Hello,

We sell equipment by catalogue to school workshops, college labs and small shops, and we want to add a desktop diode laser engraver that marks wood, leather and card lying on the bench. We expect to sell 4,000 a year.

It should engrave a field of 170 x 170 mm, moving at up to 8,000 mm/min, and repeat a line within 0.1 mm. Work goes up to 20 mm thick. Many customers mark one corner of a longer board, so at least one side must stay open. We want 2 W or more of light on the work, and room to fit our own heads of up to 0.25 kg later.

Between lessons it goes on a shelf. Loose cables aside, it must fit within 450 x 330 mm and 160 mm high, and weigh under 2 kg. It runs from our stock adapter (12 V, 3 A, 5.5 x 2.5 mm barrel plug) and should draw about 24 W in use.

Students will push it about by hand. A shove of 100 N in line with either direction of travel, against the end of that travel, must break nothing. One button must stop the motion and put the beam out. A technician with ordinary hand tools should be able to take up wear and change a worn drive part. Our buyers provide eyewear, screening and extraction.

We are aiming at 120 euros ex works without the adapter. We would rather not pay for tooling before the first thousand are sold.

Regards,
Purchasing

# The design

**One open side, and what it costs**

The long boards settle the layout first. A portal with a rail on each side is stiffer, but it closes both sides. It also needs a second rail (about 0.2 kg), more wheels and plates, and a second motor (0.19 kg) or a cross shaft. That takes a machine of about 1.5 kg to roughly 2 kg, with nothing in hand. I choose a cantilever: one rail on two upright end plates, a carriage on the rail, and an arm that reaches out over the work.

A cantilever can tip. I allow 0.37 kg for the trolley with a 0.25 kg head, at its far stop 234 mm from the rail's middle. Inside their rounded corners, the feet bear out to 68 mm. About that edge the trolley gives 0.37 x 166 = 61 kg mm, and the arm, 0.15 kg, adds 6. So I put both motors on the far side of the rail, on one upright line at 80 mm. They give 0.375 x 148 = 56 kg mm, and rail and end plates, about 0.3 kg, add 20. It stands, and the carriage plates are extra. But 76 - 67 leaves 9 kg mm, and even with the plates a hand leaning on the arm tips it over. In use, removable brackets must hold the motor-side feet to the bench by their fixing holes.

The Y motor could sit on the frame instead. Then the carriage loses half its counterweight and the belt needs an idler and a return run. Carrying the motor adds 0.19 kg to the moving mass, which I accept.

**Guiding the carriage**

The rail is a 20 x 40 V-slot profile lying flat. Two 4 mm aluminium plates sandwich it, with four wheels between them, 62 mm apart across and 56 along. The head, arm and motors together roll the carriage with 0.85 + 0.16 - 0.29 = 0.72 N m. Over treads 38 mm apart that is 19 N a side, or about 10 N a wheel, with 3 N of weight on top. Each wheel is an acetal tyre on two sealed 625 bearings. The two wheels on the arm's side stand on eccentrics, so play comes out with a spanner. The same wheel serves the trolley, so one tyre is made seven times a machine.

Rail length follows from travel. The carriage is 78 long and each stop block 19. A notch 17 deep in the lower plate lets it pass over the rear block, so 270 - 78 - 38 + 17 = 171 mm. Without the notch the rail grows by as much.

The arm is the 20 x 20 profile, 330 long. With 3.6 N at the far stop, 191 mm beyond the carriage plate, and a second moment of about 7,000 mm⁴, it bends 3.6 x 191³ / (3 x 69,000 x 7,000) = 0.02 mm. Two 6 mm dowels in the upper plate, 89.5 apart, key its slot. The slot is 6.2 wide, so the play could put the arm 0.4 mm out of square over the field. The assembler pushes the arm against the same side of both pins before tightening its two screws.

**Belts that end inside the profiles**

Both axes use a NEMA 17 motor of 0.2 N m, a 20-tooth pulley and a 6 mm GT2 belt. One turn gives 40 mm, so 8,000 mm/min is 200 rpm and a sixteenth step is 0.0125 mm. The pitch radius is 6.37 mm, so holding torque is worth 31 N at the belt. I count on 16 N while running. The whole Y mass is about 1.25 kg, and 5 m/s² asks 6.3 N of it plus friction. A gearbox would buy force that I don't need. Lead screws would too, at a higher price.

The Y belt lies in the rail's side slot, comes out between two wheels, rounds the pulley and goes back. Its rear end hangs on the rear plate by a crimped ferrule. Its front end lies in a grooved steel nut in the slot, clamped against an aluminium block by one M3 screw. Slackened, this anchor slides forward 3 mm to tension the belt.

The X belt runs in both side slots of the arm, round an idler at the tip. Its ends are pressed into a slim steel jaw that passes the slot's throat and screws to the trolley. The idler stands on an M3 screw. I allow 33 N in each strand, a little over the holding force. The two pull 66 N, 10.25 mm above the bracket, so without preload or help from the clamped spacer the thread's root sees 677 N mm / 1.34 mm³ = 505 MPa. Grade 8.8 yields at 640, so that grade is a minimum.

**Cut sheet instead of moulds**

The price and the wish for no early tooling point the same way: sawn stock profiles, laser-cut sheet and catalogue fasteners. The carriage plates, trolley plate, bracket and stop blocks are cut from 5052 in two thicknesses, 4 and 5 mm, with the holes that matter drilled in jigs. Small steel and aluminium clamps are milled; tyres, spacers, eccentrics and lens parts are turned.

The end plates are laser-cut acrylic, cheaper than anodised aluminium. Their stiffness decides the thickness. Each 5 mm plate is 142 wide and free over 52 mm below the rail, so 3EI/h³ with E = 3,000 MPa gives 95 N/mm. Two of them move 0.03 mm under 6.3 N. In 3 mm sheet it would be 0.15 mm, over the whole allowance. Acrylic is brittle, so the aluminium stop blocks under the rail catch the carriage before it reaches a plate.

**The head**

A 450 nm diode takes 4.5 V x 2.05 A = 9.2 W and gives about 3 W of light, so some 6 W goes into the heat sink. The sink is a finned length of its own 6063 profile, 30 x 30 x 80, with a 30 mm fan on top. Between them, two red acrylic rings hold the driver board, so the moving cable carries 12 V and two signals instead of the diode's current.

Focus is a brass ring with an M9 x 0.5 thread and a lens of 8 mm focal length, held by a spring. One turn off its shoulder it focuses on the table. Four turns more bring the focus 25 mm up, with the ring's underside at 26 mm. At 20 mm of work there is at least 6 mm of air. Four M3 screws hold the head, so another can take its place.

**Wiring, assembly and service**

The controller stands on spacers inside the rear plate, with its power and USB sockets at one edge. A braided loom swings from there to the carriage, tied at both ends. The head's cable snaps into an acrylic block on the arm. X homes on a switch on the carriage, Y by stalling against its front stop.

Wheels, head and arm are built first. The slack X belt is laid round its pulley and into the jaw, the trolley slides on, and the idler goes into the loop last. The carriage closes with four dome nuts and slides onto the rail. Then come stop blocks, rear plate, Y belt, front plate, head, plugs and ties. To change the X belt, take off head and idler; for the Y belt, the anchor block.

**Check against the brief**

The model that follows has none of the changes I ask for here. Its release waits for the hold-down, the front button, the key switch and interlock, the beam stop and restart by hand, a heat sink and label that need no dies, and the sums for the tip shove.

- Field 170 x 170: met, with 171 mm of Y travel and 175 of X. Y has only 1 mm to spare, so the stop blocks must sit flush with the rail's ends.
- 8,000 mm/min: to be tested; 16 N at the belt is an estimate.
- Repeat within 0.1 mm: to be tested. Position is counted, with no encoder, so a knocked axis must home again.
- 20 mm work: met under the head, focus reaches 25. The Y motor hangs 16.5 mm above the table, so thicker work must not reach under it, 59 mm beyond the rail's middle.
- Open side: met. A board longer than about 250 mm along the rail doesn't fit between the front plate and the controller and must lie outside the feet, which leaves 163 of the 170 mm along the arm.
- 2 W on the work: to be tested; I estimate 2.7 W.
- 0.25 kg heads: met for arm stiffness, and for tipping only once the feet are held down.
- 450 x 330 x 160: met at 390 x 289 x 134, cables aside.
- Under 2 kg: met by estimate, 1.5 to 1.7 kg.
- 12 V adapter: met. 24 W: to be tested.
- 100 N shove: to be tested. In line with the rail, each Y stop needs 100 / 0.15 = 670 N of clamping from two M4 screws. At the X lug, 12.5 mm off the arm's centre, each screw sees about 115 N and needs 770 N. A sideways shove at the arm's tip is different: 100 x 279 / 56 puts about 500 N on the wheels, and I haven't designed for that. It too is in line with Y's travel, so tyres, axles and dowels must be worked out for it. So must the acrylic end plates, since a machine held to the bench can't slide away from the shove.
- One stop button: to be tested. It latches and cuts drives, head and processor, but it sits at the back, under the rail, where it is slow to reach. It must move to the front plate, on two wires from the controller through the rail's hollow, clear of the carriage.
- Wear and belts with hand tools: met, provided that the spare Y belt comes with its ferrule crimped on.
- 120 euros: not costed. Stock profiles, cut sheet, one wheel design and no moulds serve it.
- No tooling before the first thousand: missed. The heat sink's profile needs an extrusion die and the warning label a cutting die. The first thousand must take heat sinks milled and drilled from bar, with their cooling tested and their cost worked out, and labels cut on a plotter.

The beam is Class 4, and the machine has no shield, key switch or interlock. It depends wholly on the buyer's screening and eyewear. IEC 60825-1 asks for a key switch and an interlock connector, and both must go in series with the stop button. It also asks for a beam stop, which must go on the head, and for a restart by hand after the interlock has opened.

design.py (build123d, millimetres) builds the pieces and their assembly, and ends with product, the parts list, where each made piece names the folder of its shop programs. Its other words: bodies: what moves as one, the first standing still; joins: how the copies of a body hold; joints: a tree, each at 0 in the pose drawn; holds_by: the pair that keeps a setting, or hand, or load; stops: copies that meet at the end of a range; couples: gears, screws, belts and cables; springs: their two ends; cables: drawn only; order: each copy with the way it comes from, and how far; show: about six seconds of the product at work; comes_out: pulls right out; bends: pressed aside as the other moves; yearly: how many are made in a year; spec: the ratings, loads, sizes and flows of such a product; drives: what moves each axis; tools: tool points with their payload. Part 1 of 2:

FILE: design.py
"""Cantilever diode laser engraver with a field of 170 x 170."""

import math

from build123d import *


# V-slot profile, series 20, slot 6
CELL = 20
PROFILE_CORNER = 1.5
SLOT_MOUTH, SLOT_THROAT = 8.2, 6.2
SLOT_LIP, SLOT_DEEP = 1.6, 6.1
SLOT_WIDE, SLOT_FLOOR = 11, 6.1
SCORE_W, SCORE_DEEP = 1, 0.3  # the line along each slot's floor
CORE_D, CORE_THREAD, CORE_TAPPED = 4.2, 5, 14
VOID_NECK, VOID_WALL = 5.8, 1.6  # the hollow between the rail's two cells

# Base
RAIL_L, RAIL_Z = 270, 62
END_W, END_H, END_T, END_CORNER = 142, 72, 5, 3
FOOT_W, FOOT_H, FOOT_CORNER = 21, 3, 1.4
FIXING_D, FIXING_X, FIXING_Z = 5, 61, 11
LABEL_L, LABEL_H, LABEL_T, LABEL_CORNER, LABEL_Z = 82, 22, 0.2, 0.5, 33
STOP_W, STOP_L, STOP_T = 32, 19, 5  # one under each end of the rail, on two screws
# The Y belt's front anchor slides on the rail's side: pushed forward by 3, more than a tooth, it tensions the belt
ANCHOR_L, ANCHOR_T, ANCHOR_Y = 18, 5, 12
ANCHOR_SCREW_X = -5  # the screw stands ahead of the belt's end
ANCHOR_RIB_W, SCOOP_D, SCOOP_L, SCOOP_DEEP = 5.8, 16, 4, 3.5  # the rib backs the belt, and the scoop clears the front tyre
ANCHOR_JAW_W, ANCHOR_JAW_T, ANCHOR_GROOVE_D = 8.6, 3, 1.5
BELT_SLIT, FERRULE = (7, 3.6), (3.4, 10, 6)  # the belt's rear end passes the rear plate and hangs by a crimped ferrule
REAR_TIE_Z = 50
CLEAR_M3, CLEAR_M4, CLEAR_M5 = 3.4, 4.5, 5.5

# Wheels, on sealed 625 bearings
WHEEL_D, WHEEL_W, WHEEL_WEB = 24, 11, 13.5
WHEEL_TREAD = 6.3  # a little wider than the slot's throat: the eccentrics press it in
WHEEL_VEE = (WHEEL_W - WHEEL_TREAD) / 2
BEARING_D, BEARING_W, BEARING_PRESS = 16, 5, 0.08
AXLE_D, AXLE_FIT = 5, 5.1
SHIM_D, SHIM_T = 8, 1
SPACER_D, SPACER_L, SPACER_BORE = 8, 6, 5.2
ECCENTRIC_AF, ECCENTRIC_D, ECCENTRIC_THROW = 10, 7.5, 0.5
ECCENTRIC_BOSS, ECCENTRIC_NOSE, ECCENTRIC_SEAT = 2.5, 1, 7.6
EDGE, LEAD_IN = 0.3, 0.5
WHEEL_OUT = WHEEL_D / 2 - (SLOT_MOUTH - SLOT_THROAT) / 2  # from the profile's face to the axle
STAND = WHEEL_W / 2 + SPACER_L  # from the wheel's middle to a plate

# Carriage
PLATE_T, PLATE_W, PLATE_L, PLATE_CORNER = 4, 86, 78, 6
TONGUE_W, TONGUE_END, TONGUE_ROOT, TONGUE_CORNER = 43, -101, 10, 3
AXLE_X, AXLE_Y = CELL + WHEEL_OUT, 28
AXLE_SLOT = (6.6, 5.5)
LOWER_Z, UPPER_Z = RAIL_Z - STAND - PLATE_T, RAIL_Z + STAND
DECK_Z = UPPER_Z + PLATE_T
MOTOR_X = -80
PULLEY_WAY = 18
PILLAR_D, PILLAR_L = 7, 20
STOP_NOTCH = (34, 17)  # in the lower plate's rear edge; its floor meets the rear stop block
KEY_WAY = 6  # a key reaches the arm's screws through the lower plate
WAY_X, WAY_Y, WAY_W = 26, 14.5, 8  # the cables' way, open to the upper plate's right edge so that no plug has to pass it
TIE_AT, TIE_TURN, TIE_SLOT = (-46, 17.3), 50, (3.6, 3.6)
SLEEVE_D, TIE_W, TIE_T, TIE_HEAD = 10, 2.5, 1, (5, 4.7, 3.6)

# Arm
ARM_L, ARM_START = 330, -58
ARM_Z = DECK_Z + CELL / 2
ARM_SCREWS = (-42, 27)
ARM_DOWELS, DOWEL_D, DOWEL_L, DOWEL_PRESS = (-53, 36.5), 6, 8, 0.02  # they key the arm's lower slot square to the rail
IDLER_X, IDLER_D, IDLER_W, IDLER_FLANGE, IDLER_SHIM = 279, 10, 4, 11.5, 0.5
IDLER_SPACER, IDLER_HEAD = 6, (7, 1.2)
BRACKET_L = 32  # from the idler's axle to the square end
BRACKET_SCREWS = (-25, -13)
LUG_AT, LUG_W, LUG_OUT = -25.5, 7, 3.5
BLOCK_FROM, BLOCK_STEP, BLOCK_TO = -5, 15, 33
BLOCK_FRONT, BLOCK_REAR, BLOCK_CORNER = 8, 22, 1
BLOCK_SCREWS = (-1, 10.5)
BLOCK_EYE, BLOCK_EYE_D, BLOCK_NECK = (25, 15.5), 5.8, 4.8
REBATE_X, REBATE_L, REBATE_DEEP = 21, 17, 3
BUMPER = (2, 6, 4)

# Trolley: sizes from the arm's centre line
TROLLEY_T, TROLLEY_W, TROLLEY_POST, TROLLEY_CORNER = 5, 70, 32, 2
WING_BOTTOM, WING_TOP, POST_BOTTOM, POST_TOP = -5.5, 32, -37.5, 42.5
TROLLEY_AXLE_X, TROLLEY_AXLE_Z = 25.5, CELL / 2 + WHEEL_OUT
TOE_W, TOE_TOP, TOE_CORNER = 25.6, -23.5, 1.5  # the post meets the upper plate 1 after the rubber pad on its toe has met the home switch
SWITCH_PAD = (2.4, 6, 4)
SUNK_M5, SUNK_M3 = 10.4, 6.9  # countersinks to ISO 15065 and for ISO 10642; the heads lie just under the face
JAW_L, JAW_W, JAW_H, JAW_SCREW_X = 46, 5.2, 7, 10
JAW_SLIT_Y, JAW_SLIT, JAW_TOOTH_D, JAW_TOOTH_Y = 4.5, 0.6, 1.3, 5.25  # from the trolley plate's back
GRIP_TEETH = 5  # of each belt end, in its jaw

# Head: heights from the heat sink's lower end
SINK_W, SINK_L, SINK_Z, SINK_CORNER = 30, 80, 34, 2
GROOVES, GROOVE_PITCH, GROOVE_W, GROOVE_DEEP = 7, 2.8, 1.4, 4
RIB_X, RIB_W, RIB_H = 10, 6, 5
REAR_GROOVE_X = 4.5
DUCT_WALL, DUCT_WEB, DUCT_L = 1.4, 1.4, 16
SINK_CORE, SINK_SEAT = 13.6, 41
MOUNT_Z, MOUNT_TAPPED = (21, 68), 6
GRUB_Z = 28
PROBE_Y, PROBE_D, PROBE_HOLE, PROBE_DEEP = 10.8, 2.3, 2.5, 10  # the thermistor's well in the heat sink's top
STACK_TAPPED = 6
RING_T, RING_BORE, RING_HOLE = 3, 26, 3.2
HOLDER_D, HOLDER_L, HOLDER_PLAY = 14, 39, 0.04
HOLDER_FLANGE_D, HOLDER_FLANGE_T = 17, 1.5
HOLDER_TAPPED, HOLDER_FLOOR, HOLDER_WINDOW = 25, 27.5, 7
DIODE_Z, DIODE_D, DIODE_T, DIODE_PLAY = 32, 9, 1.5, 0.03  # TO-9 can, a slip fit
DIODE_CAN_D, DIODE_CAN_L, DIODE_PINS, DIODE_PIN_L = 6.6, 4.5, 2.5, 6
LOCK_THREAD, LOCK_PITCH, LOCK_KEY, LOCK_NOSE_D, LOCK_NOSE_L = 10, 0.5, 6, 8.8, 2  # the ring that holds the diode on its shoulder
LOCK_Z = DIODE_Z + DIODE_T
LOCK_L, LOCK_TAPPED = HOLDER_L - LOCK_Z, 4.5
FOCUS_THREAD, FOCUS_PITCH = 9, 0.5  # M9 x 0.5 lens thread
FOCUS_D, FOCUS_T, FOCUS_L, FOCUS_BORE = 14, 4, 28, 6.4
FOCUS_RELIEF_D, FOCUS_RELIEF_L = 8.2, 2
FOCUS_IN, FOCUS_OUT = 0.5, 23.5  # in to its shoulder, and out until it leaves its thread
FOCUS_Z = -HOLDER_FLANGE_T - FOCUS_IN - FOCUS_T
LENS_D, LENS_CLEAR, LENS_RIM, LENS_BULGE = 7, 6.2, 1.6, 1.2  # f = 8; 2.7 W of the diode's 3.05 pass it
LENS_SEAT_D, LENS_SEAT_L = 7.1, 1.7  # the focus lies on the table with the ring one turn off its shoulder, and 25 above it after four more
SPRING_D, SPRING_WIRE, SPRING_COILS, SPRING_FREE = 8, 0.6, 4, 14
SPRING_L = HOLDER_FLOOR - FOCUS_Z - FOCUS_L
BEAM_Y = -(STAND + TROLLEY_T + RIB_H + SINK_W / 2)

# Boards
BOARD_T, BOARD_HOLE, BOARD_CORNER = 1.6, 3.2, 1
MAIN_W, MAIN_H, MAIN_X, MAIN_Z, MAIN_GAP = 100, 39, -10, 23.5, 13  # the gap takes a power plug of 12 across
MAIN_SCREWS = [(x, z) for x in (-33, 25) for z in (8, 36)]
MAIN_Y = RAIL_L - MAIN_GAP - BOARD_T
MOTORS_SOCKET_Z, LINK_SOCKET_Z = 21.5, 36.5
JACK_Z, USB_Z, USB_PROUD = 18, 31, 0.5
JACK_PIN, JACK_TABS, JACK_SLOT = 13.7, [((0, 0), 90), ((6, 0), 90), ((3, 4.7), 0)], (3, 1)  # the plated slots of a DC-005 jack
BUTTON_Z, BUTTON_HOLE = 37.7, 11  # the stop button stands out of the rear plate, under the rail
LINK_W, LINK_L, LINK_X, LINK_GAP = 22, 36, 34, 3
LINK_SCREWS = [(27, -13), (33, 10)]
LINK_NOTCH = (7.5, 7)  # for the key to the arm's screw
LINK_IN, LINK_OUT, SWITCH_AT = (42.5, -1), (42.5, 11.5), (40.9, -12.5)
SWITCH_REACH, SWITCH_AXIS = 3.9, 4
LINK_Z = LOWER_Z + PLATE_T + LINK_GAP
DRIVER_T, DRIVER_TONGUE_W, DRIVER_TONGUE_L = 1, 22, 4.8
DRIVER_WINDOW_X, DRIVER_WINDOW_W, DRIVER_WINDOW_L = 10.5, 4.4, 15
DRIVER_SOCKET_Y, DIODE_PADS, FAN_PADS = 17.5, [(0, -4), (4.2, -4)], [(-7.8, 18), (7.8, 18)]

# NEMA 17 stepper motor
MOTOR_W, MOTOR_L, MOTOR_PITCH, MOTOR_TAPPED = 42.3, 30, 31, 4.5
MOTOR_FRONT, MOTOR_REAR, CAP_CORNER, STACK_CORNER = 6, 10, 4, 6
PILOT_D, PILOT_H, PILOT_PLAY = 22, 2, 0.3
SHAFT_D, SHAFT_L, SHAFT_FLAT, FLAT_L = 5, 24, 4.5, 20
MOTOR_EYE_D, MOTOR_EYE_L, MOTOR_SINK_D, MOTOR_SINK_L = 9, 2, 6.2, 2.5
MOTOR_HOOD = (16, 5, 1.5)

# GT2 belt, 6 wide, and its pulley of 20 teeth
BELT_PITCH, BELT_W, BELT_BACK, BELT_LAND, BELT_TOOTH = 2, 6, 0.38, 0.25, 0.75
TOOTH_SHAPE = [(-0.65, 0), (-0.48, 0.47), (-0.2, BELT_TOOTH), (0.2, BELT_TOOTH), (0.48, 0.47), (0.65, 0)]
TEETH, PULLEY_D, PULLEY_HUB, PULLEY_FACE, PULLEY_FLANGE = 20, 16, 7, 7, 1
PULLEY_R = TEETH * BELT_PITCH / (2 * math.pi)
PULLEY_MID = PULLEY_HUB + PULLEY_FLANGE + PULLEY_FACE / 2
IDLER_R = IDLER_D / 2 + BELT_TOOTH + BELT_LAND
BELT_T, TREAD_X = BELT_BACK + BELT_LAND + BELT_TOOTH, WHEEL_D / 2 - AXLE_X
BELT_X = TREAD_X + BELT_T / 2  # the Y belt's middle, level with the wheels' tread
CLAMP_Y = JAW_SLIT_Y + BELT_BACK - STAND  # the X belt's pitch line in the jaw

# Axial fan 30 x 10
FAN_W, FAN_T, FAN_PITCH, FAN_BORE, FAN_HUB, FAN_BLADES = 30, 10, 24, 27.6, 16, 5
FAN_FLANGE, FAN_POST, FAN_STRUT = 2, 5, 1.8

# Hammer nut for slot 6
HAMMER_L, HAMMER_W, HAMMER_T, HAMMER_NECK = 10, 5.8, 3.1, 1.3

# JST PH plugs and sockets
PH_PITCH, PH_T, PH_H, PH_WALL, PH_FLOOR, PH_GRIP = 2, 4.5, 6, 0.55, 1.5, 2
PH_SIDE_T, PH_SIDE_BACK, PH_PRESS = 4.8, 1.6, 0.04

# Latching push switch 8.5 x 8.5, with a tall cap
BUTTON_W, BUTTON_H, BUTTON_STEM, BUTTON_TRAVEL = 8.5, 8.2, 3.3, 2.5
BUTTON_CAP_D, BUTTON_TOP, BUTTON_PIN, BUTTON_ROW = 10, 22.5, 2.5, 5

FIELD = 170
Y_HOME, Y_END = STOP_L + PLATE_L / 2, RAIL_L - STOP_L - PLATE_L / 2 + STOP_NOTCH[1]
X_HOME, X_END = PLATE_W / 2 + TROLLEY_POST / 2, IDLER_X + LUG_AT - LUG_W / 2 - TROLLEY_POST / 2
Y_NOW, X_NOW = 111.5, 199

UP = (Align.CENTER, Align.CENTER, Align.MIN)
DOWN = (Align.CENTER, Align.CENTER, Align.MAX)


def square(pitch):
    return [(x * pitch / 2, y * pitch / 2) for x in (-1, 1) for y in (-1, 1)]


# ---------------------------------------------------------------- base

def profile_section(cells):
    """The section of a V-slot profile that is so many cells wide."""
    face, vee = CELL / 2, (SLOT_MOUTH - SLOT_THROAT) / 2
    floor, slope = face - SLOT_DEEP, (SLOT_WIDE - SLOT_FLOOR) / 2
    half = [(SLOT_MOUTH / 2, face), (SLOT_THROAT / 2, face - vee), (SLOT_THROAT / 2, face - SLOT_LIP),
            (SLOT_WIDE / 2, face - SLOT_LIP), (SLOT_WIDE / 2, floor + slope), (SLOT_FLOOR / 2, floor), (SCORE_W / 2, floor)]
    centres = [(k - (cells - 1) / 2) * CELL for k in range(cells)]
    slots = [Location((x, 0), turn) for x in centres for turn in (0, 180)] + [Location((centres[0], 0), 90), Location((centres[-1], 0), 270)]
    with BuildSketch() as section:
        RectangleRounded(cells * CELL, CELL, PROFILE_CORNER)
        with Locations(*slots):
            Polygon(*[(-x, y) for x, y in half], (0, floor - SCORE_DEEP), *half[::-1], align=None, mode=Mode.SUBTRACT)
        with Locations(*[(x, 0) for x in centres]):
            Circle(CORE_D / 2, mode=Mode.SUBTRACT)
        if cells == 2:
            side = [(SLOT_DEEP, SLOT_FLOOR / 2), (VOID_NECK / 2, SLOT_DEEP + (SLOT_FLOOR - VOID_NECK) / 2), (VOID_NECK / 2, face - VOID_WALL)]
            right = [(x, -y) for x, y in side[::-1]] + side
            Polygon(*right, *[(-x, -y) for x, y in right], align=None, mode=Mode.SUBTRACT)
    return section.sketch


def make_rail():
    section = profile_section(2)
    with BuildPart() as rail:
        extrude(section, amount=RAIL_L, dir=(0, 0, 1))
        with Locations(*[(x, 0, z) for x in (-CELL / 2, CELL / 2) for z in (0, RAIL_L - CORE_TAPPED)]):
            Cylinder(CORE_THREAD / 2, CORE_TAPPED, align=UP, mode=Mode.SUBTRACT)
    return rail.part


def end_plate(rear):
    with BuildPart() as plate:
        with BuildSketch() as outline:
            with Locations((0, END_H / 2)):
                RectangleRounded(END_W, END_H, END_CORNER)
            Rectangle(END_W - 2 * FOOT_W, 2 * FOOT_H, mode=Mode.SUBTRACT)
            fillet([v for v in outline.vertices() if abs(abs(v.X) - END_W / 2 + FOOT_W) < 0.1], FOOT_CORNER)
            with Locations((-FIXING_X, FIXING_Z), (FIXING_X, FIXING_Z)):
                Circle(FIXING_D / 2, mode=Mode.SUBTRACT)
            with Locations((-CELL / 2, RAIL_Z), (CELL / 2, RAIL_Z)):
                Circle(CLEAR_M5 / 2, mode=Mode.SUBTRACT)
            if rear:
                with Locations(*MAIN_SCREWS):
                    Circle(CLEAR_M3 / 2 + 0.1, mode=Mode.SUBTRACT)
                with Locations((BELT_X, RAIL_Z)):
                    SlotOverall(*BELT_SLIT, rotation=90, mode=Mode.SUBTRACT)
                with Locations((MAIN_X, BUTTON_Z)):
                    Circle(BUTTON_HOLE / 2, mode=Mode.SUBTRACT)
                with Locations((SLEEVE_D + TIE_T / 2 - END_W / 2, REAR_TIE_Z)):
                    RectangleRounded(*TIE_SLOT, 0.5, mode=Mode.SUBTRACT)
        extrude(amount=END_T)
    return plate.part


def make_front_plate():
    return end_plate(False)


def make_rear_plate():
    return end_plate(True)


def make_label():
    with BuildPart() as label:
        with BuildSketch():
            RectangleRounded(LABEL_L, LABEL_H, LABEL_CORNER)
        extrude(amount=LABEL_T)
    return label.part


def make_stop_block():
    with BuildPart() as block:
        with BuildSketch():
            RectangleRounded(STOP_W, STOP_L, BLOCK_CORNER)
            with Locations((-CELL / 2, 0), (CELL / 2, 0)):
                Circle(CLEAR_M4 / 2, mode=Mode.SUBTRACT)
        extrude(amount=STOP_T)
    return block.part


ANCHOR_H = ANCHOR_T + CELL + TREAD_X  # the rib holds the belt level with the wheels' tread
SCOOP_X = ANCHOR_L / 2 - SCOOP_L + SCOOP_D / 2
ANCHOR_GROOVE_XS = [ANCHOR_L / 2 - (k + 0.5) * BELT_PITCH for k in range(GRIP_TEETH)]


def make_anchor_block():
    """Its x points to the rear and its z into the rail's left slot."""
    with BuildPart() as block:
        Box(ANCHOR_L, CELL, ANCHOR_T, align=UP)
        Box(ANCHOR_L, ANCHOR_RIB_W, ANCHOR_H, align=UP)
        with Locations((SCOOP_X, 0)):
            Cylinder(SCOOP_D / 2, SCOOP_DEEP, align=UP, mode=Mode.SUBTRACT)
        with Locations((ANCHOR_SCREW_X, 0)):
            Hole(CLEAR_M3 / 2)
    return block.part


def make_anchor_jaw():
    """A slot nut whose grooves take the belt's last teeth, and keep them while the screw is slackened."""
    with BuildPart() as jaw:
        Box(ANCHOR_L, ANCHOR_JAW_W, ANCHOR_JAW_T, align=UP)
        with Locations(*[(x, 0, ANCHOR_JAW_T) for x in ANCHOR_GROOVE_XS]):
            Cylinder(ANCHOR_GROOVE_D / 2, ANCHOR_JAW_W, rotation=(90, 0, 0), mode=Mode.SUBTRACT)
        with Locations((ANCHOR_SCREW_X, 0)):
            Hole(3 / 2)  # M3
    return jaw.part


# ---------------------------------------------------------------- wheels

def make_tyre():
    bore = (BEARING_D - BEARING_PRESS) / 2
    half = [(WHEEL_WEB / 2, SHIM_T / 2), (bore, SHIM_T / 2), (bore, WHEEL_W / 2 - EDGE), (bore + EDGE, WHEEL_W / 2),
            (WHEEL_D / 2 - WHEEL_VEE, WHEEL_W / 2), (WHEEL_D / 2, WHEEL_TREAD / 2)]
    with BuildPart() as tyre:
        with BuildSketch(Plane.XZ):
            Polygon(*[(r, -z) for r, z in half], *half[::-1], align=None)
        revolve(axis=Axis.Z)
    return tyre.part


def make_wheel_spacer():
    with BuildPart() as spacer:
        Cylinder(SPACER_D / 2, SPACER_L, align=UP)
        chamfer(spacer.edges().filter_by(GeomType.CIRCLE), EDGE)
        Hole(SPACER_BORE / 2)
    return spacer.part


def make_eccentric():
    with BuildPart() as eccentric:
        with Locations((0, 0, -ECCENTRIC_BOSS)):
            Cylinder(ECCENTRIC_D / 2, ECCENTRIC_BOSS + SPACER_L, align=UP)
        chamfer(eccentric.edges().group_by(Axis.Z)[0], EDGE)
        with BuildSketch():
            RegularPolygon(ECCENTRIC_AF / 2, 6, major_radius=False)
        extrude(amount=SPACER_L - ECCENTRIC_NOSE)
        with Locations((0, -ECCENTRIC_THROW)):
            Hole(AXLE_FIT / 2)
    return eccentric.part


# ---------------------------------------------------------------- carriage and arm

def carriage_outline():
    with BuildSketch() as outline:
        RectangleRounded(PLATE_W, PLATE_L, PLATE_CORNER)
        with Locations((TONGUE_END / 2, 0)):
            RectangleRounded(-TONGUE_END, TONGUE_W, TONGUE_CORNER)
        fillet([v for v in outline.vertices() if abs(v.X + PLATE_W / 2) < 0.1 and abs(abs(v.Y) - TONGUE_W / 2) < 0.1], TONGUE_ROOT)
    return outline.sketch


MOTOR_HOLES = [(MOTOR_X + x, y) for x, y in square(MOTOR_PITCH)]
FIXED_AXLES = [(-AXLE_X, -AXLE_Y), (-AXLE_X, AXLE_Y)]
SET_AXLES = [(AXLE_X, -AXLE_Y), (AXLE_X, AXLE_Y)]
TIE_SLOTS = [Location(TIE_AT, TIE_TURN) * Pos(side * (SLEEVE_D + TIE_T) / 2, 0) for side in (-1, 1)]


def make_lower_plate():
    blank = carriage_outline()
    with BuildPart() as plate:
        with BuildSketch() as outline:
            add(blank)
            with Locations((0, PLATE_L / 2)):
                Rectangle(*STOP_NOTCH, align=(Align.CENTER, Align.MAX), mode=Mode.SUBTRACT)
            fillet([v for v in outline.vertices() if abs(abs(v.X) - STOP_NOTCH[0] / 2) < 0.1], BLOCK_CORNER)
        extrude(amount=PLATE_T)
        with Locations((MOTOR_X, 0)):
            Hole((PILOT_D + PILOT_PLAY) / 2)
        with Locations(*MOTOR_HOLES, *LINK_SCREWS):
            Hole(CLEAR_M3 / 2)
        with Locations(*FIXED_AXLES):
            Hole(AXLE_FIT / 2)
        with Locations(*[(x, y + ECCENTRIC_THROW) for x, y in SET_AXLES]):
            Hole(ECCENTRIC_SEAT / 2)
        with Locations(*[(x, 0) for x in ARM_SCREWS]):
            Hole(KEY_WAY / 2)
    return plate.part


def make_upper_plate():
    blank = carriage_outline()
    with BuildPart() as plate:
        with BuildSketch() as outline:
            add(blank)
            with Locations((PLATE_W / 2, WAY_Y)):
                SlotCenterToCenter(PLATE_W - 2 * WAY_X, WAY_W, mode=Mode.SUBTRACT)
            fillet([v for v in outline.vertices() if v.X > PLATE_W / 2 - 0.1 and abs(v.Y - WAY_Y) < WAY_W], BLOCK_CORNER)
        extrude(amount=PLATE_T)
        with Locations((MOTOR_X, 0)):
            Hole(PULLEY_WAY / 2)
        with Locations(*MOTOR_HOLES):
            Hole(CLEAR_M3 / 2)
        with Locations(*FIXED_AXLES):
            Hole(AXLE_FIT / 2)
        with Locations(*[(x, 0) for x in ARM_SCREWS]):
            Hole(CLEAR_M4 / 2)
        with Locations(*[(x, 0) for x in ARM_DOWELS]):
            Hole((DOWEL_D - DOWEL_PRESS) / 2)
        with BuildSketch():
            with Locations(*SET_AXLES):
                SlotOverall(*AXLE_SLOT)
            with Locations(*TIE_SLOTS):
                RectangleRounded(*TIE_SLOT, 0.5)
        extrude(amount=PLATE_T, mode=Mode.SUBTRACT)
    return plate.part


def make_arm():
    section = profile_section(1)
    with BuildPart() as arm:
        extrude(section, amount=ARM_L, dir=(0, 0, 1))
    return arm.part


def make_idler_bracket():
    with BuildPart() as bracket:
        with BuildSketch() as outline:
            Rectangle(BRACKET_L, CELL, align=(Align.MAX, Align.CENTER))
            with Locations((LUG_AT, -(CELL + LUG_OUT) / 2)):
                Rectangle(LUG_W, LUG_OUT)
            fillet([v for v in outline.vertices() if v.X < -1], 1)
            Circle(CELL / 2)
        extrude(amount=PLATE_T)
        Hole(3 / 2)  # M3
        with Locations(*[(x, 0) for x in BRACKET_SCREWS]):
            Hole(CLEAR_M4 / 2)
    return bracket.part


def make_cable_block():
    with BuildPart() as block:
        with BuildSketch() as outline:
            Polygon((BLOCK_FROM, -BLOCK_FRONT), (BLOCK_STEP, -BLOCK_FRONT), (BLOCK_STEP, BLOCK_FRONT), (BLOCK_TO, BLOCK_FRONT),
                    (BLOCK_TO, BLOCK_REAR), (BLOCK_FROM, BLOCK_REAR), align=None)
            with Locations((REBATE_X, BLOCK_REAR)):
                Rectangle(REBATE_L, 2 * REBATE_DEEP, mode=Mode.SUBTRACT)
            fillet(outline.vertices(), BLOCK_CORNER)
            with Locations(BLOCK_EYE):
                Circle(BLOCK_EYE_D / 2, mode=Mode.SUBTRACT)
                Rectangle(BLOCK_NECK, BLOCK_REAR, align=(Align.CENTER, Align.MIN), mode=Mode.SUBTRACT)
            with Locations(*[(x, 0) for x in BLOCK_SCREWS]):
                Circle(CLEAR_M3 / 2 + 0.1, mode=Mode.SUBTRACT)
        extrude(amount=END_T)
    return block.part


# ---------------------------------------------------------------- trolley

TOP_AXLES = [(-TROLLEY_AXLE_X, TROLLEY_AXLE_Z), (TROLLEY_AXLE_X, TROLLEY_AXLE_Z)]
LOW_AXLE = (0, -TROLLEY_AXLE_Z)
MOUNT_HOLES = [(x, SINK_Z + z - ARM_Z) for x in (-RIB_X, RIB_X) for z in MOUNT_Z]
JAW_HOLES = [(-JAW_SCREW_X, 0), (JAW_SCREW_X, 0)]
JAW_GAP = JAW_L - 2 * GRIP_TEETH * BELT_PITCH  # between the belt's ends
JAW_TEETH = [(side * (JAW_GAP / 2 + (k + 0.5) * BELT_PITCH), JAW_TOOTH_Y) for side in (-1, 1) for k in range(GRIP_TEETH)]


def make_trolley_plate():
    with BuildPart() as plate:
        with BuildSketch() as outline:
            with Locations((0, (WING_TOP + WING_BOTTOM) / 2)):
                Rectangle(TROLLEY_W, WING_TOP - WING_BOTTOM)
            with Locations((0, (POST_TOP + TOE_TOP) / 2)):
                Rectangle(TROLLEY_POST, POST_TOP - TOE_TOP)
            with Locations((0, (TOE_TOP + POST_BOTTOM) / 2)):
                Rectangle(TOE_W, TOE_TOP - POST_BOTTOM)
            fillet([v for v in outline.vertices() if abs(v.Y - TOE_TOP) > 0.1], TROLLEY_CORNER)
            fillet([v for v in outline.vertices() if abs(v.Y - TOE_TOP) < 0.1], TOE_CORNER)
        extrude(amount=TROLLEY_T)
        with Locations(*[(x, z, TROLLEY_T) for x, z in TOP_AXLES]):
            CounterSinkHole(AXLE_FIT / 2, SUNK_M5 / 2, counter_sink_angle=90)
        with Locations(*[(x, z, TROLLEY_T) for x, z in JAW_HOLES]):
            CounterSinkHole(CLEAR_M3 / 2, SUNK_M3 / 2, counter_sink_angle=90)
        with Locations((LOW_AXLE[0], LOW_AXLE[1])):
            with Locations((ECCENTRIC_THROW, 0)):
                Hole(ECCENTRIC_SEAT / 2)
        with Locations(*MOUNT_HOLES):
            Hole(CLEAR_M3 / 2)
    return plate.part


def make_belt_jaw():
    """The belt's ends are pressed sideways into its toothed slits; jaw and belt then pass the throat of the arm's front slot together."""
    with BuildPart() as jaw:
        with BuildSketch():
            Rectangle(JAW_L, JAW_H, align=(Align.CENTER, Align.MIN))
            with Locations(*[(side * (JAW_L + JAW_GAP) / 4, JAW_SLIT_Y) for side in (-1, 1)]):
                Rectangle((JAW_L - JAW_GAP) / 2, JAW_SLIT, align=(Align.CENTER, Align.MIN), mode=Mode.SUBTRACT)
            with Locations(*JAW_TEETH):
                Circle(JAW_TOOTH_D / 2, mode=Mode.SUBTRACT)
        extrude(amount=JAW_W)
        with Locations(*[Location((x, JAW_H, JAW_W / 2), (-90, 0, 0)) for x, _ in JAW_HOLES]):
            Hole(3 / 2)  # M3
    return jaw.part


# ---------------------------------------------------------------- head

def sink_section():
    """Finned in front, with four air ducts beside the bore and two ribs behind for the screws."""
    half = SINK_W / 2
    with BuildSketch() as ducts:
        Rectangle(SINK_W - 2 * DUCT_WALL, DUCT_L)
        Rectangle(SINK_W, DUCT_WEB, mode=Mode.SUBTRACT)
        Rectangle(HOLDER_D + 2 * DUCT_WALL, SINK_W, mode=Mode.SUBTRACT)
        fillet(ducts.vertices(), 0.8)
    with BuildSketch() as section:
        RectangleRounded(SINK_W, SINK_W, SINK_CORNER)
        with Locations((-RIB_X, half), (RIB_X, half)):
            RectangleRounded(RIB_W, 2 * RIB_H, 0.5)
        with Locations(*[((k - (GROOVES - 1) / 2) * GROOVE_PITCH, -half) for k in range(GROOVES)], (-REAR_GROOVE_X, half), (REAR_GROOVE_X, half)):
            SlotOverall(2 * GROOVE_DEEP, GROOVE_W, rotation=90, mode=Mode.SUBTRACT)
        add(ducts.sketch, mode=Mode.SUBTRACT)
        Circle(SINK_CORE / 2, mode=Mode.SUBTRACT)
    return section.sketch


def make_heat_sink():
    section, back = sink_section(), SINK_W / 2 + RIB_H
    with BuildPart() as sink:
        extrude(section, amount=SINK_L, dir=(0, 0, 1))
        Cylinder(HOLDER_D / 2, SINK_SEAT, align=UP, mode=Mode.SUBTRACT)
        with Locations(*[(x, y, SINK_L) for x, y in square(FAN_PITCH)]):
            Hole(3 / 2, STACK_TAPPED)  # M3
            Hole(2.5 / 2, STACK_TAPPED + 1.5)
        with Locations(*[Location((x, back, z), (-90, 0, 0)) for x in (-RIB_X, RIB_X) for z in MOUNT_Z]):
            Hole(3 / 2, MOUNT_TAPPED)  # M3
            Hole(2.5 / 2, MOUNT_TAPPED + 1.5)
        with Locations((0, PROBE_Y, SINK_L)):
            Hole(PROBE_HOLE / 2, PROBE_DEEP)
        with Locations(Location((0, SINK_W / 2, GRUB_Z), (-90, 0, 0))):
            Hole(3 / 2, SINK_W / 2)  # M3
    return sink.part


def make_red_ring():
    with BuildPart() as ring:
        with BuildSketch():
            RectangleRounded(SINK_W, SINK_W, SINK_CORNER)
            Circle(RING_BORE / 2, mode=Mode.SUBTRACT)
            with Locations(*square(FAN_PITCH)):
                Circle(RING_HOLE / 2, mode=Mode.SUBTRACT)
        extrude(amount=RING_T)
    return ring.part


def make_diode_holder():
    r, seat, tap = (HOLDER_D - HOLDER_PLAY) / 2, (DIODE_D + DIODE_PLAY) / 2, FOCUS_THREAD / 2
    core, lock, lock_core = tap - FOCUS_PITCH / 2, LOCK_THREAD / 2, (LOCK_THREAD - LOCK_PITCH) / 2
    with BuildPart() as holder:
        with BuildSketch(Plane.XZ):
            Polygon((tap, -HOLDER_FLANGE_T), (HOLDER_FLANGE_D / 2 - EDGE, -HOLDER_FLANGE_T), (HOLDER_FLANGE_D / 2, EDGE - HOLDER_FLANGE_T),
                    (HOLDER_FLANGE_D / 2, 0), (r, 0), (r, HOLDER_L - LEAD_IN), (r - LEAD_IN, HOLDER_L), (lock, HOLDER_L), (lock, HOLDER_L - LOCK_TAPPED),
                    (lock_core, HOLDER_L - LOCK_TAPPED), (lock_core, LOCK_Z), (seat, LOCK_Z - EDGE), (seat, DIODE_Z), (HOLDER_WINDOW / 2, DIODE_Z), (HOLDER_WINDOW / 2, HOLDER_FLOOR), (core, HOLDER_FLOOR),
                    (core, HOLDER_TAPPED), (tap, HOLDER_TAPPED), align=None)
        revolve(axis=Axis.Z)
    return holder.part


def make_lock_ring():
    """Its hexagon takes a hollow key, which passes over the diode's pins."""
    r, nose = LOCK_THREAD / 2, LOCK_NOSE_D / 2
    with BuildPart() as ring:
        with BuildSketch(Plane.XZ):
            Polygon((0, 0), (nose, 0), (nose, LOCK_NOSE_L), (r - EDGE, LOCK_NOSE_L), (r, LOCK_NOSE_L + EDGE), (r, LOCK_L - EDGE), (r - EDGE, LOCK_L), (0, LOCK_L), align=None)
        revolve(axis=Axis.Z)
        with BuildSketch():
            RegularPolygon(LOCK_KEY / 2, 6, major_radius=False)
        extrude(amount=LOCK_L, mode=Mode.SUBTRACT)
    return ring.part


def make_focus_ring():
    r, tap, neck = FOCUS_D / 2, FOCUS_THREAD / 2, FOCUS_RELIEF_D / 2
    with BuildPart() as ring:
        with BuildSketch(Plane.XZ):
            Polygon((FOCUS_BORE / 2, 0), (r - LEAD_IN, 0), (r, LEAD_IN), (r, FOCUS_T - EDGE), (r - EDGE, FOCUS_T), (neck, FOCUS_T),
                    (neck, FOCUS_T + FOCUS_RELIEF_L), (tap, FOCUS_T + FOCUS_RELIEF_L), (tap, FOCUS_L - EDGE), (tap - EDGE, FOCUS_L),
                    (LENS_SEAT_D / 2, FOCUS_L), (LENS_SEAT_D / 2, FOCUS_L - LENS_SEAT_L), (FOCUS_BORE / 2, FOCUS_L - LENS_SEAT_L), align=None)
        revolve(axis=Axis.Z)
    return ring.part


def make_focus_spring():
    return sleeve(SPRING_D, SPRING_D - 2 * SPRING_WIRE, SPRING_L)


# ---------------------------------------------------------------- boards

def make_controller_board():
    """Its y points down in the machine."""
    with BuildPart() as board:
        with BuildSketch():
            RectangleRounded(MAIN_W, MAIN_H, BOARD_CORNER)
            with Locations(*[(x - MAIN_X, MAIN_Z - z) for x, z in MAIN_SCREWS]):
                Circle(BOARD_HOLE / 2, mode=Mode.SUBTRACT)
            with Locations((MAIN_W / 2 - JACK_PIN, MAIN_Z - JACK_Z)):
                with Locations(*[Location(at, turn) for at, turn in JACK_TABS]):
                    SlotOverall(*JACK_SLOT, mode=Mode.SUBTRACT)
        extrude(amount=BOARD_T)
    return board.part


def make_carriage_board():
    with BuildPart() as board:
        with BuildSketch() as outline:
            Rectangle(LINK_W, LINK_L)
            with Locations((-LINK_W / 2, 0)):
                Rectangle(*LINK_NOTCH, align=(Align.MIN, Align.CENTER), mode=Mode.SUBTRACT)
            fillet(outline.vertices(), BOARD_CORNER)
            with Locations(*[(x - LINK_X, y) for x, y in LINK_SCREWS]):
                Circle(BOARD_HOLE / 2, mode=Mode.SUBTRACT)
        extrude(amount=BOARD_T)
    return board.part


def make_driver_board():
    with BuildPart() as board:
        with BuildSketch() as outline:
            RectangleRounded(SINK_W, SINK_W, SINK_CORNER)
            with Locations((0, SINK_W / 2)):
                RectangleRounded(DRIVER_TONGUE_W, 2 * DRIVER_TONGUE_L, BOARD_CORNER)
            fillet([v for v in outline.vertices() if abs(abs(v.X) - DRIVER_TONGUE_W / 2) < 0.1 and abs(v.Y - SINK_W / 2) < 0.1], BOARD_CORNER)
            with Locations((-DRIVER_WINDOW_X, 0), (DRIVER_WINDOW_X, 0)):
                RectangleRounded(DRIVER_WINDOW_W, DRIVER_WINDOW_L, BOARD_CORNER, mode=Mode.SUBTRACT)
            with Locations(*square(FAN_PITCH)):
                Circle(BOARD_HOLE / 2, mode=Mode.SUBTRACT)
        extrude(amount=DRIVER_T)
    return board.part


# ---------------------------------------------------------------- bought: motors, pulleys, belts, fan

def motor_slice(top, tall, corner):
    with BuildPart() as block:
        with Locations((0, 0, top)):
            Box(MOTOR_W, MOTOR_W, tall, align=DOWN)
        chamfer(block.edges().filter_by(Axis.Z), corner)
    return block.part


def make_motor_caps():
    """NEMA 17: the flange lies on z = 0, the shaft points up, the socket to -y."""
    front, rear = motor_slice(0, MOTOR_FRONT, CAP_CORNER), motor_slice(MOTOR_REAR - MOTOR_L, MOTOR_REAR, CAP_CORNER)
    with BuildPart() as caps:
        add([front, rear])
        chamfer(caps.edges().group_by(Axis.Z)[0], 0.6)
        Cylinder(PILOT_D / 2, PILOT_H, align=UP)
        with Locations((0, 0.6 - MOTOR_W / 2, -MOTOR_L)):
            Box(MOTOR_HOOD[0], MOTOR_HOOD[1] + 0.6, MOTOR_HOOD[2], align=(Align.CENTER, Align.MAX, Align.MIN))
        Hole(SHAFT_D / 2 + 0.05)
        with Locations(*square(MOTOR_PITCH)):
            Hole(3 / 2, MOTOR_TAPPED)
        with Locations((0, 0, -MOTOR_L)):
            Cylinder(MOTOR_EYE_D / 2, MOTOR_EYE_L, align=UP, mode=Mode.SUBTRACT)
            with Locations(*square(MOTOR_PITCH)):
                Cylinder(MOTOR_SINK_D / 2, MOTOR_SINK_L, align=UP, mode=Mode.SUBTRACT)
    return caps.part


def make_motor_stator():
    stack = motor_slice(-MOTOR_FRONT, MOTOR_L - MOTOR_FRONT - MOTOR_REAR, STACK_CORNER)
    with BuildPart() as stator:
        add(stack)
        Hole(SHAFT_D / 2 + 0.5)
    return stator.part


def make_motor_shaft():
    with BuildPart() as shaft:
        with Locations((0, 0, SHAFT_L)):
            Cylinder(SHAFT_D / 2, SHAFT_L + MOTOR_L - 0.5, align=DOWN)
        chamfer(shaft.edges().filter_by(GeomType.CIRCLE), EDGE)
        with Locations((0, SHAFT_FLAT - SHAFT_D / 2, SHAFT_L)):
            Box(SHAFT_D, SHAFT_D, FLAT_L, align=(Align.CENTER, Align.MIN, Align.MAX), mode=Mode.SUBTRACT)
    return shaft.part


def make_motor_screws():
    """The heads of the four screws that hold the motor together."""
    head = screw(3, 0, 5.6, 2.4, "pan")
    with BuildPart() as screws:
        with Locations(*[Location((x, y, MOTOR_SINK_L - MOTOR_L), (180, 0, 0)) for x, y in square(MOTOR_PITCH)]):
            add(head)
    return screws.part


def make_pulley():
    """GT2, 20 teeth, bore 5; the hub's end lies on z = 0."""
    tip = PULLEY_R - BELT_LAND
    with BuildPart() as pulley:
        with BuildSketch(Plane.XY.offset(PULLEY_HUB + PULLEY_FLANGE)):
            Circle(tip)
            with PolarLocations(tip - 0.2, TEETH):
                SlotOverall(1.3, 1.2, rotation=90, mode=Mode.SUBTRACT)
        extrude(amount=PULLEY_FACE)
        Cylinder(PULLEY_D / 2, PULLEY_HUB + PULLEY_FLANGE, align=UP)
        with Locations((0, 0, PULLEY_HUB + PULLEY_FLANGE + PULLEY_FACE)):
            Cylinder(PULLEY_D / 2, PULLEY_FLANGE, align=UP)
        Hole(SHAFT_D / 2)
        with Locations(*[Location((0, 0, PULLEY_HUB / 2), turn) for turn in ((0, 90, 0), (-90, 0, 0))]):
            Cylinder(3 / 2, PULLEY_D, align=UP, mode=Mode.SUBTRACT)
    return pulley.part


def belt(path):
    """An open belt whose pitch line runs round the circles (x, y, r): r > 0 turns left, r < 0 right, 0 is a corner. The teeth stand on the left."""
    headings = [math.atan2(b[1] - a[1], b[0] - a[0]) - math.asin((b[2] - a[2]) / math.dist(a[:2], b[:2])) for a, b in zip(path, path[1:])]
    on = lambda c, heading, left=0: (c[0] + (c[2] - left) * math.sin(heading), c[1] - (c[2] - left) * math.cos(heading))
    runs = []  # length, circle, heading at its start, turn
    for k, heading in enumerate(headings):
        if k and path[k][2]:
            way = math.copysign(1, path[k][2])
            turn = way * (way * (heading - headings[k - 1]) % (2 * math.pi))
            runs.append((turn * path[k][2], path[k], headings[k - 1], turn))
        runs.append((math.dist(on(path[k], heading), on(path[k + 1], heading)), path[k], heading, 0))

    def spot(s, left):
        for long, circle, heading, turn in runs:
            if s <= long + 1e-6:
                x, y = on(circle, heading + turn * s / long, left)
                return (x, y) if turn else (x + s * math.cos(heading), y + s * math.sin(heading))
            s -= long

    total = sum(run[0] for run in runs)
    count = round(total / BELT_PITCH)
    teeth = [spot((k + 0.5) * total / count + along, BELT_LAND + high) for k in range(count) for along, high in TOOTH_SHAPE]
    with BuildPart() as strip:
        with BuildSketch():
            with BuildLine():
                start, s = spot(0, -BELT_BACK), 0
                Polyline(start, spot(0, BELT_LAND), *teeth, spot(total, BELT_LAND), spot(total, -BELT_BACK))
                for long, _, _, turn in runs:
                    end = spot(s + long, -BELT_BACK)
                    ThreePointArc(start, spot(s + long / 2, -BELT_BACK), end) if turn else Line(start, end)
                    start, s = end, s + long
            make_face()
        extrude(amount=BELT_W / 2, both=True)
    return strip.part


def make_y_belt(keep):
    """One belt: from its ferrule along the rail's left slot, out between the wheels round the pulley, and on along the slot to the anchor."""
    # What lies in the slot (TOP) stands still, and the bight outside it (BOTTOM) travels with the carriage
    run, wheel = TREAD_X + BELT_BACK, -WHEEL_D / 2 - BELT_BACK
    whole = belt([(run, RAIL_L + END_T + FERRULE[2], 0), (-AXLE_X, Y_NOW + AXLE_Y, wheel), (MOTOR_X, Y_NOW, PULLEY_R),
                  (-AXLE_X, Y_NOW - AXLE_Y, wheel), (run, ANCHOR_Y + ANCHOR_L / 2 - GRIP_TEETH * BELT_PITCH, 0)])
    with BuildPart() as part:
        add([length for length in split(whole, Plane.YZ.offset(TREAD_X - 0.01), keep, mode=Mode.PRIVATE).solids() if length.volume > BELT_W])
    return part.part


def make_ferrule():
    with BuildPart() as ferrule:
        with BuildSketch():
            RectangleRounded(*FERRULE[:2], 1)
            Rectangle(BELT_T, BELT_W, mode=Mode.SUBTRACT)
        extrude(amount=FERRULE[2])
    return ferrule.part


def make_x_belt():
    """From the trolley's jaw round the idler, back along the rear slot, round the pulley and into the jaw again."""
    return belt([(X_NOW + JAW_GAP / 2, CLAMP_Y, 0), (IDLER_X, 0, IDLER_R), (MOTOR_X, 0, PULLEY_R), (X_NOW - JAW_GAP / 2, CLAMP_Y, 0)])


def make_fan_frame():
    with BuildPart() as frame:
        with BuildSketch(Plane.XY, Plane.XY.offset(FAN_T - FAN_FLANGE)):
            RectangleRounded(FAN_W, FAN_W, 2.5)
        extrude(amount=FAN_FLANGE)
        Cylinder(FAN_W / 2 - 0.1, FAN_T, align=UP)
        with Locations(*square(FAN_PITCH)):
            Cylinder(FAN_POST / 2, FAN_T, align=UP)
            Hole(RING_HOLE / 2)
        Hole(FAN_BORE / 2)
        Cylinder(FAN_HUB / 2, FAN_STRUT, align=UP)
        with PolarLocations(FAN_BORE / 4 + 0.3, 3, start_angle=90):
            Box(FAN_BORE / 2, 2.5, FAN_STRUT, align=UP)
        Cylinder(1, FAN_T / 2, align=UP)
    return frame.part


def make_fan_rotor():
    low, high, tip = FAN_STRUT + 0.4, FAN_T - 0.4, FAN_BORE / 2 - 0.45
    with BuildPart() as blade:
        for r, lean, chord in ((FAN_HUB / 2 - 1.5, 50, 7.6), (tip + 1, 28, 12.4)):
            with BuildSketch(Plane((r, 0, (low + high) / 2), (0, math.cos(math.radians(lean)), math.sin(math.radians(lean))), (1, 0, 0))):
                with BuildLine():
                    ThreePointArc((-chord / 2, 0), (0, 1.3), (chord / 2, 0))
                    ThreePointArc((chord / 2, 0), (0, 0.6), (-chord / 2, 0))
                make_face()
        loft()
        Cylinder(tip, 2 * FAN_T, mode=Mode.INTERSECT)
    with BuildPart() as rotor:
        with Locations((0, 0, low)):
            Cylinder(FAN_HUB / 2, high - low, align=UP)
        fillet(rotor.edges().group_by(Axis.Z)[-1], 0.6)
        with PolarLocations(0, FAN_BLADES):
            add(blade.part)
        Cylinder(1.03, FAN_T / 2 + 0.05, align=UP, mode=Mode.SUBTRACT)
    return rotor.part


# ---------------------------------------------------------------- bought: optics, plugs and sockets

def make_diode():
    with BuildPart() as diode:
        Cylinder(DIODE_D / 2, DIODE_T, align=UP)
        Cylinder(DIODE_CAN_D / 2, DIODE_CAN_L, align=DOWN)
        with Locations((-DIODE_PINS / 2, 0, DIODE_T), (DIODE_PINS / 2, 0, DIODE_T)):
            Cylinder(0.3, DIODE_PIN_L, align=UP)
    return diode.part


def make_lens():
    """The flat face looks up to the diode."""
    with BuildPart() as lens:
        with BuildSketch(Plane.XZ):
            with BuildLine():
                TangentArc((0, -LENS_BULGE), (LENS_CLEAR / 2, 0), tangent=(1, 0))  # an asphere
                Polyline((LENS_CLEAR / 2, 0), (LENS_D / 2, 0), (LENS_D / 2, LENS_RIM), (0, LENS_RIM), (0, -LENS_BULGE))
            make_face()
        revolve(axis=Axis.Z)
    return lens.part


def plug_room(ways, press=0):
    """The section of a PH plug, with the key that lets it in one way only."""
    with BuildSketch(Plane.XY.offset(PH_FLOOR)) as room:
        Rectangle((ways + 1) * PH_PITCH - 2 * PH_WALL + press, PH_T - 2 * PH_WALL)
        Rectangle((ways - 2) * PH_PITCH, PH_T / 2, align=(Align.CENTER, Align.MIN))
    return room.sketch


def make_socket(ways, side=False):
    """The mouth is up; a side-entry socket lies on its -y face."""
    room = plug_room(ways)
    with BuildPart() as socket:
        with Locations((0, PH_T / 2, PH_H)):
            Box((ways + 1) * PH_PITCH, PH_SIDE_T if side else PH_T, PH_H + side * PH_SIDE_BACK, align=(Align.CENTER, Align.MAX, Align.MAX))
        extrude(room, amount=PH_H, dir=(0, 0, 1), mode=Mode.SUBTRACT)
    return socket.part


def make_plug(ways):
    room = plug_room(ways, PH_PRESS)
    with BuildPart() as plug:
        extrude(room, amount=PH_H - PH_FLOOR, dir=(0, 0, 1))
        with Locations((0, 0, PH_H)):
            Box((ways + 1) * PH_PITCH, PH_T, PH_GRIP, align=UP)
    return plug.part


def make_inline_plug():
    with BuildPart() as plug:
        Box(10, 7, 5.5)
        chamfer(plug.edges().filter_by(Axis.X), 0.6)
        with Locations((-1, 0, 0)):
            Box(1.2, 8, 6.2)
    return plug.part


def make_jack():
    """DC barrel socket 5.5 x 2.5; the mouth lies on x = 0 and looks to +x."""
    with BuildPart() as jack:
        Box(3.5, 9, 11, align=(Align.MAX, Align.CENTER, Align.MIN))
        Box(14.5, 9, 6.5, align=(Align.MAX, Align.CENTER, Align.MIN))
        with Locations(Location((0, 0, 6.5), (0, 90, 0))):
            Cylinder(4, 14.5, align=DOWN)
            Hole(3.2, 9.5)
            with Locations((0, 0, -1)):
                Cylinder(1.2, 8.5, align=DOWN)
    return jack.part


def make_usb_socket():
    """USB mini-B; the mouth lies on x = 0 and looks to +x."""
    with BuildPart() as socket:
        Box(9.2, 7.7, 3.9, align=(Align.MAX, Align.CENTER, Align.MIN))
        with Locations((0, 0, 0.4)):
            Box(6.5, 6.9, 3.1, align=(Align.MAX, Align.CENTER, Align.MIN), mode=Mode.SUBTRACT)
        with Locations((-1, 0, 1.9)):
            Box(5.5, 5, 1, align=(Align.MAX, Align.CENTER, Align.MIN))
    return socket.part


def make_home_switch():
    """Right-angle tactile switch 6 x 6; the origin lies between its two contacts, and the plunger looks to +x."""
    with BuildPart() as switch:
        with Locations((-1, 0, 0)):
            Box(3.6, 7, 7, align=(Align.MIN, Align.CENTER, Align.MIN))
        with Locations(Location((0, 0, SWITCH_AXIS), (0, 90, 0))):
            Cylinder(1.75, SWITCH_REACH, align=UP)
    return switch.part


def make_button_body():
    with BuildPart() as body:
        Box(BUTTON_W, BUTTON_W, BUTTON_H, align=UP)
        chamfer(body.edges().group_by(Axis.Z)[-1], EDGE)
        with Locations((0, 0, BUTTON_H)):
            Box(BUTTON_STEM + 0.2, BUTTON_STEM + 0.2, 1, align=DOWN, mode=Mode.SUBTRACT)
        with Locations((0, 0, BUTTON_H - 1)):
            Box(BUTTON_STEM + 1.2, BUTTON_STEM + 1.2, BUTTON_TRAVEL + 1, align=DOWN, mode=Mode.SUBTRACT)
    return body.part


def make_button_cap():
    """The stem, whose foot is held under the body's lip, and the cap on it."""
    with BuildPart() as cap:
        with Locations((0, 0, BUTTON_H - 1)):
            Box(BUTTON_STEM + 1, BUTTON_STEM + 1, 1, align=DOWN)
            Box(BUTTON_STEM, BUTTON_STEM, 2 * BUTTON_TRAVEL, align=UP)
        with Locations((0, 0, BUTTON_TOP)):
            Cylinder(BUTTON_CAP_D / 2, BUTTON_TOP - BUTTON_H - BUTTON_TRAVEL - 0.2, align=DOWN)
        fillet(cap.edges().group_by(Axis.Z)[-1], 1)
    return cap.part

def make_thermistor():
    """It hangs from the driver board's underside, z = 0."""
    with BuildPart() as probe:
        with Locations((0, 0, 1 - RING_T)):
            Cylinder(PROBE_D / 2, PROBE_DEEP, align=DOWN)
        fillet(probe.edges().group_by(Axis.Z)[0], 1)
        with Locations((-0.9, 0), (0.9, 0)):
            Cylinder(0.2, RING_T, align=DOWN)
    return probe.part


def make_cable_tie(plate):
    """Drawn tight round the sleeve, which runs along z, and round the plate that it lies on."""
    r = SLEEVE_D / 2
    with BuildSketch() as held:
        Circle(r)
        Rectangle(SLEEVE_D, r + plate, align=(Align.CENTER, Align.MAX))
    with BuildPart() as tie:
        with BuildSketch():
            offset(held.sketch, TIE_T)
            add(held.sketch, mode=Mode.SUBTRACT)
        extrude(amount=TIE_W / 2, both=True)
        with Locations((0, -r - plate, 0)):
            Box(TIE_HEAD[0], TIE_HEAD[2], TIE_HEAD[1], align=(Align.CENTER, Align.MAX, Align.CENTER))
    return tie.part


def make_bumper(size=BUMPER):
    with BuildPart() as bumper:
        Box(*size, align=(Align.MIN, Align.CENTER, Align.CENTER))
        fillet(bumper.edges().group_by(Axis.X)[-1], 0.6)
    return bumper.part


# ---------------------------------------------------------------- bought: bearings and fasteners

def sleeve(outside, bore, long):
    with BuildPart() as tube:
        Cylinder(outside / 2, long, align=UP)
        Hole(bore / 2)
    return tube.part


def inner_ring(bore, shoulder, wide):
    with BuildPart() as ring:
        Cylinder(shoulder / 2, wide, align=UP)
        with Locations((0, 0, wide / 2)):
            Cylinder(shoulder / 2 + 0.45, wide / 2)  # the row of balls
        Hole(bore / 2)
    return ring.part


def outer_ring(outside, shoulder, wide, flange=0):
    with BuildPart() as ring:
        Cylinder(outside / 2, wide, align=UP)
        if flange:
            Cylinder(flange / 2, 1, align=UP)
        else:
            chamfer(ring.edges().filter_by(GeomType.CIRCLE), EDGE)
        Hole(shoulder / 2 + 0.05)
        with Locations((0, 0, wide / 2)):
            Cylinder(shoulder / 2 + 0.47, wide / 2 + 0.04, mode=Mode.SUBTRACT)
        with Locations((0, 0, 0), (0, 0, wide)):  # the seals or shields lie a little deeper
            Cylinder(outside / 2 - 1.2, 0.5, mode=Mode.SUBTRACT)
    return ring.part


def screw(d, long, head_d, head_h, head, key=0, flange=0):
    """Heads: cap (a low one is a wafer head), button, pan and sunk. With a key it has a hexagon socket, else a cross recess."""
    r, top = head_d / 2, 0 if head == "sunk" else head_h
    with BuildPart() as part:
        with BuildSketch(Plane.XZ):
            with BuildLine():
                if head == "sunk":
                    land = head_h + d / 2 - r
                    Polyline((0, 0), (r, 0), *[(r, -land)] * (land > 0.01), (d / 2, -head_h))
                elif head == "cap":
                    Polyline((0, top), (r - 0.3, top), (r, top - 0.3), (r, 0), (d / 2, 0))
                else:
                    rim, crown = (0.45 * top, 0.55 * r) if head == "pan" else (0.15 * top, 0.42 * r)
                    Line((0, top), (crown, top))
                    RadiusArc((crown, top), (r, rim), 1.2 * r if head == "button" else 0.7 * r)
                    Polyline((r, rim), (r, 0), (d / 2, 0))
                shank = [(d / 2, 0.12 * d - long), (0.38 * d, -long)] if long else []
                Polyline((d / 2, -head_h if head == "sunk" else 0), *shank, (0, -long), (0, top))
            make_face()
        revolve(axis=Axis.Z)
        if flange:
            Cylinder(flange / 2, 0.9, align=UP)
        with BuildSketch(Plane.XY.offset(top)):
            if key:
                RegularPolygon(key / 2, 6, major_radius=False)
            else:
                Rectangle(0.9 * d, 0.22 * d)
                Rectangle(0.22 * d, 0.9 * d)
        extrude(amount=-0.55 * head_h, mode=Mode.SUBTRACT)
    return part.part


def set_screw(d, long, key):
    with BuildPart() as part:
        Cylinder(d / 2, long, align=DOWN)
        chamfer(part.edges().group_by(Axis.Z)[0], 0.12 * d)
        with BuildSketch():
            RegularPolygon(key / 2, 6, major_radius=False)
        extrude(amount=-0.39 * long, mode=Mode.SUBTRACT)
    return part.part


def dowel(d, long):
    with BuildPart() as pin:
        Cylinder(d / 2, long, align=UP)
        chamfer(pin.edges().filter_by(GeomType.CIRCLE), 0.1 * d)
    return pin.part


def nut(d, flats, high, dome=0, collar=0):
    with BuildPart() as part:
        Cylinder(flats / math.sqrt(3) + 0.01, high, align=UP)
        chamfer(part.edges().filter_by(GeomType.CIRCLE), 0.077 * flats)
        with BuildSketch():
            RegularPolygon(flats / 2, 6, major_radius=False)
        extrude(amount=high, mode=Mode.INTERSECT)
        if dome:
            Cylinder(0.475 * flats, dome, align=UP)
            fillet(part.edges().group_by(Axis.Z)[-1], 0.45 * flats)
        if collar:
            Cylinder(0.47 * flats, collar, align=UP)
            fillet(part.edges().group_by(Axis.Z)[-1], 0.6)
        Cylinder(d / 2, 0.6 * dome or collar or high, align=UP, mode=Mode.SUBTRACT)
    return part.part


def hammer_nut(d):
    """For slot 6: the shoulders lie on z = 0, the slot runs along x."""
    with BuildPart() as part:
        with BuildSketch():
            Rectangle(HAMMER_W, HAMMER_L)
        extrude(amount=-HAMMER_T)
        chamfer(part.edges().filter_by(Axis.X).group_by(Axis.Z)[0], 1)
        with BuildSketch() as neck:
            Rectangle(HAMMER_W, HAMMER_W)
            fillet([v for v in neck.vertices() if v.X * v.Y > 0], 0.45 * HAMMER_W)
        extrude(amount=HAMMER_NECK)
        Hole(d / 2)
    return part.part


# ---------------------------------------------------------------- where things lie

FLIP, FRONT, REAR = Rot(180, 0, 0), Rot(90, 0, 0), Rot(-90, 0, 0)  # a piece's z turned down, to -y, to +y
RIGHT = Location(Plane((0, 0, 0), (0, 1, 0), (1, 0, 0)))  # its z to +x, its x along the rail
CARRIAGE = Pos(0, Y_NOW, 0)
TROLLEY = Pos(X_NOW, Y_NOW, ARM_Z) * FRONT
HEAD = Pos(X_NOW, Y_NOW + BEAM_Y, SINK_Z)
MAIN = Pos(MAIN_X, MAIN_Y, MAIN_Z) * REAR
IDLER = CARRIAGE * Pos(IDLER_X, 0, DECK_Z + IDLER_SPACER)
IDLER_TOP = 2 * IDLER_W + IDLER_SHIM
Y_WHEELS = [CARRIAGE * Pos(x, y, RAIL_Z) for x, y in FIXED_AXLES + SET_AXLES]
X_WHEELS = [TROLLEY * Pos(x, z, 0) for x, z in TOP_AXLES + [LOW_AXLE]]
WHEELS = Y_WHEELS + X_WHEELS
BEARINGS = [wheel * Pos(0, 0, z) for wheel in WHEELS for z in (-WHEEL_W / 2, SHIM_T / 2)]
IDLER_BEARINGS = [IDLER, IDLER * Pos(0, 0, IDLER_TOP) * FLIP]
MOTORS = [CARRIAGE * Pos(MOTOR_X, 0, LOWER_Z) * Rot(0, 0, 180), CARRIAGE * Pos(MOTOR_X, 0, DECK_Z + PILLAR_L) * FLIP]
PULLEYS = [CARRIAGE * Pos(MOTOR_X, 0, z - PULLEY_MID) * Rot(0, 0, 180) for z in (RAIL_Z, ARM_Z)]
MOTOR_SOCKETS = [motor * Pos(0, -MOTOR_W / 2, MOTOR_HOOD[2] + PH_T / 2 - MOTOR_L) * FRONT for motor in MOTORS]
SOCKET_X = MAIN_X - MAIN_W / 2 + PH_H
MOTORS_SOCKET = Location(Plane((SOCKET_X, MAIN_Y - PH_SIDE_T + PH_T / 2, MOTORS_SOCKET_Z), (0, 0, -1), (-1, 0, 0)))
LINK_SOCKET = Location(Plane((SOCKET_X, MAIN_Y + BOARD_T + PH_SIDE_T - PH_T / 2, LINK_SOCKET_Z), (0, 0, 1), (-1, 0, 0)))
LINK_IN_SOCKET, LINK_OUT_SOCKET = (CARRIAGE * Pos(*at, LINK_Z + BOARD_T) * Rot(0, 0, 90) for at in (LINK_IN, LINK_OUT))
BUTTON = MAIN * Pos(0, MAIN_Z - BUTTON_Z, BOARD_T)
DRIVER_Z = SINK_L + RING_T
FAN_Z = DRIVER_Z + DRIVER_T + RING_T
DRIVER_SOCKET = HEAD * Pos(0, DRIVER_SOCKET_Y, DRIVER_Z + DRIVER_T)
ANCHOR = Pos(-CELL, ANCHOR_Y, RAIL_Z) * RIGHT
STOPS = [Pos(0, y, RAIL_Z - CELL / 2) * FLIP for y in (STOP_L / 2, RAIL_L - STOP_L / 2)]
UNDER_RAIL = [stop * Pos(x, 0) * Rot(0, 0, 90) for stop in STOPS for x in (-CELL / 2, CELL / 2)]
UNDER_ARM = [CARRIAGE * Pos(x, 0, DECK_Z) * FLIP for x in (*ARM_SCREWS, *[IDLER_X + x for x in BRACKET_SCREWS])]
ON_ARM = [CARRIAGE * Pos(x, 0, DECK_Z + CELL) for x in BLOCK_SCREWS]
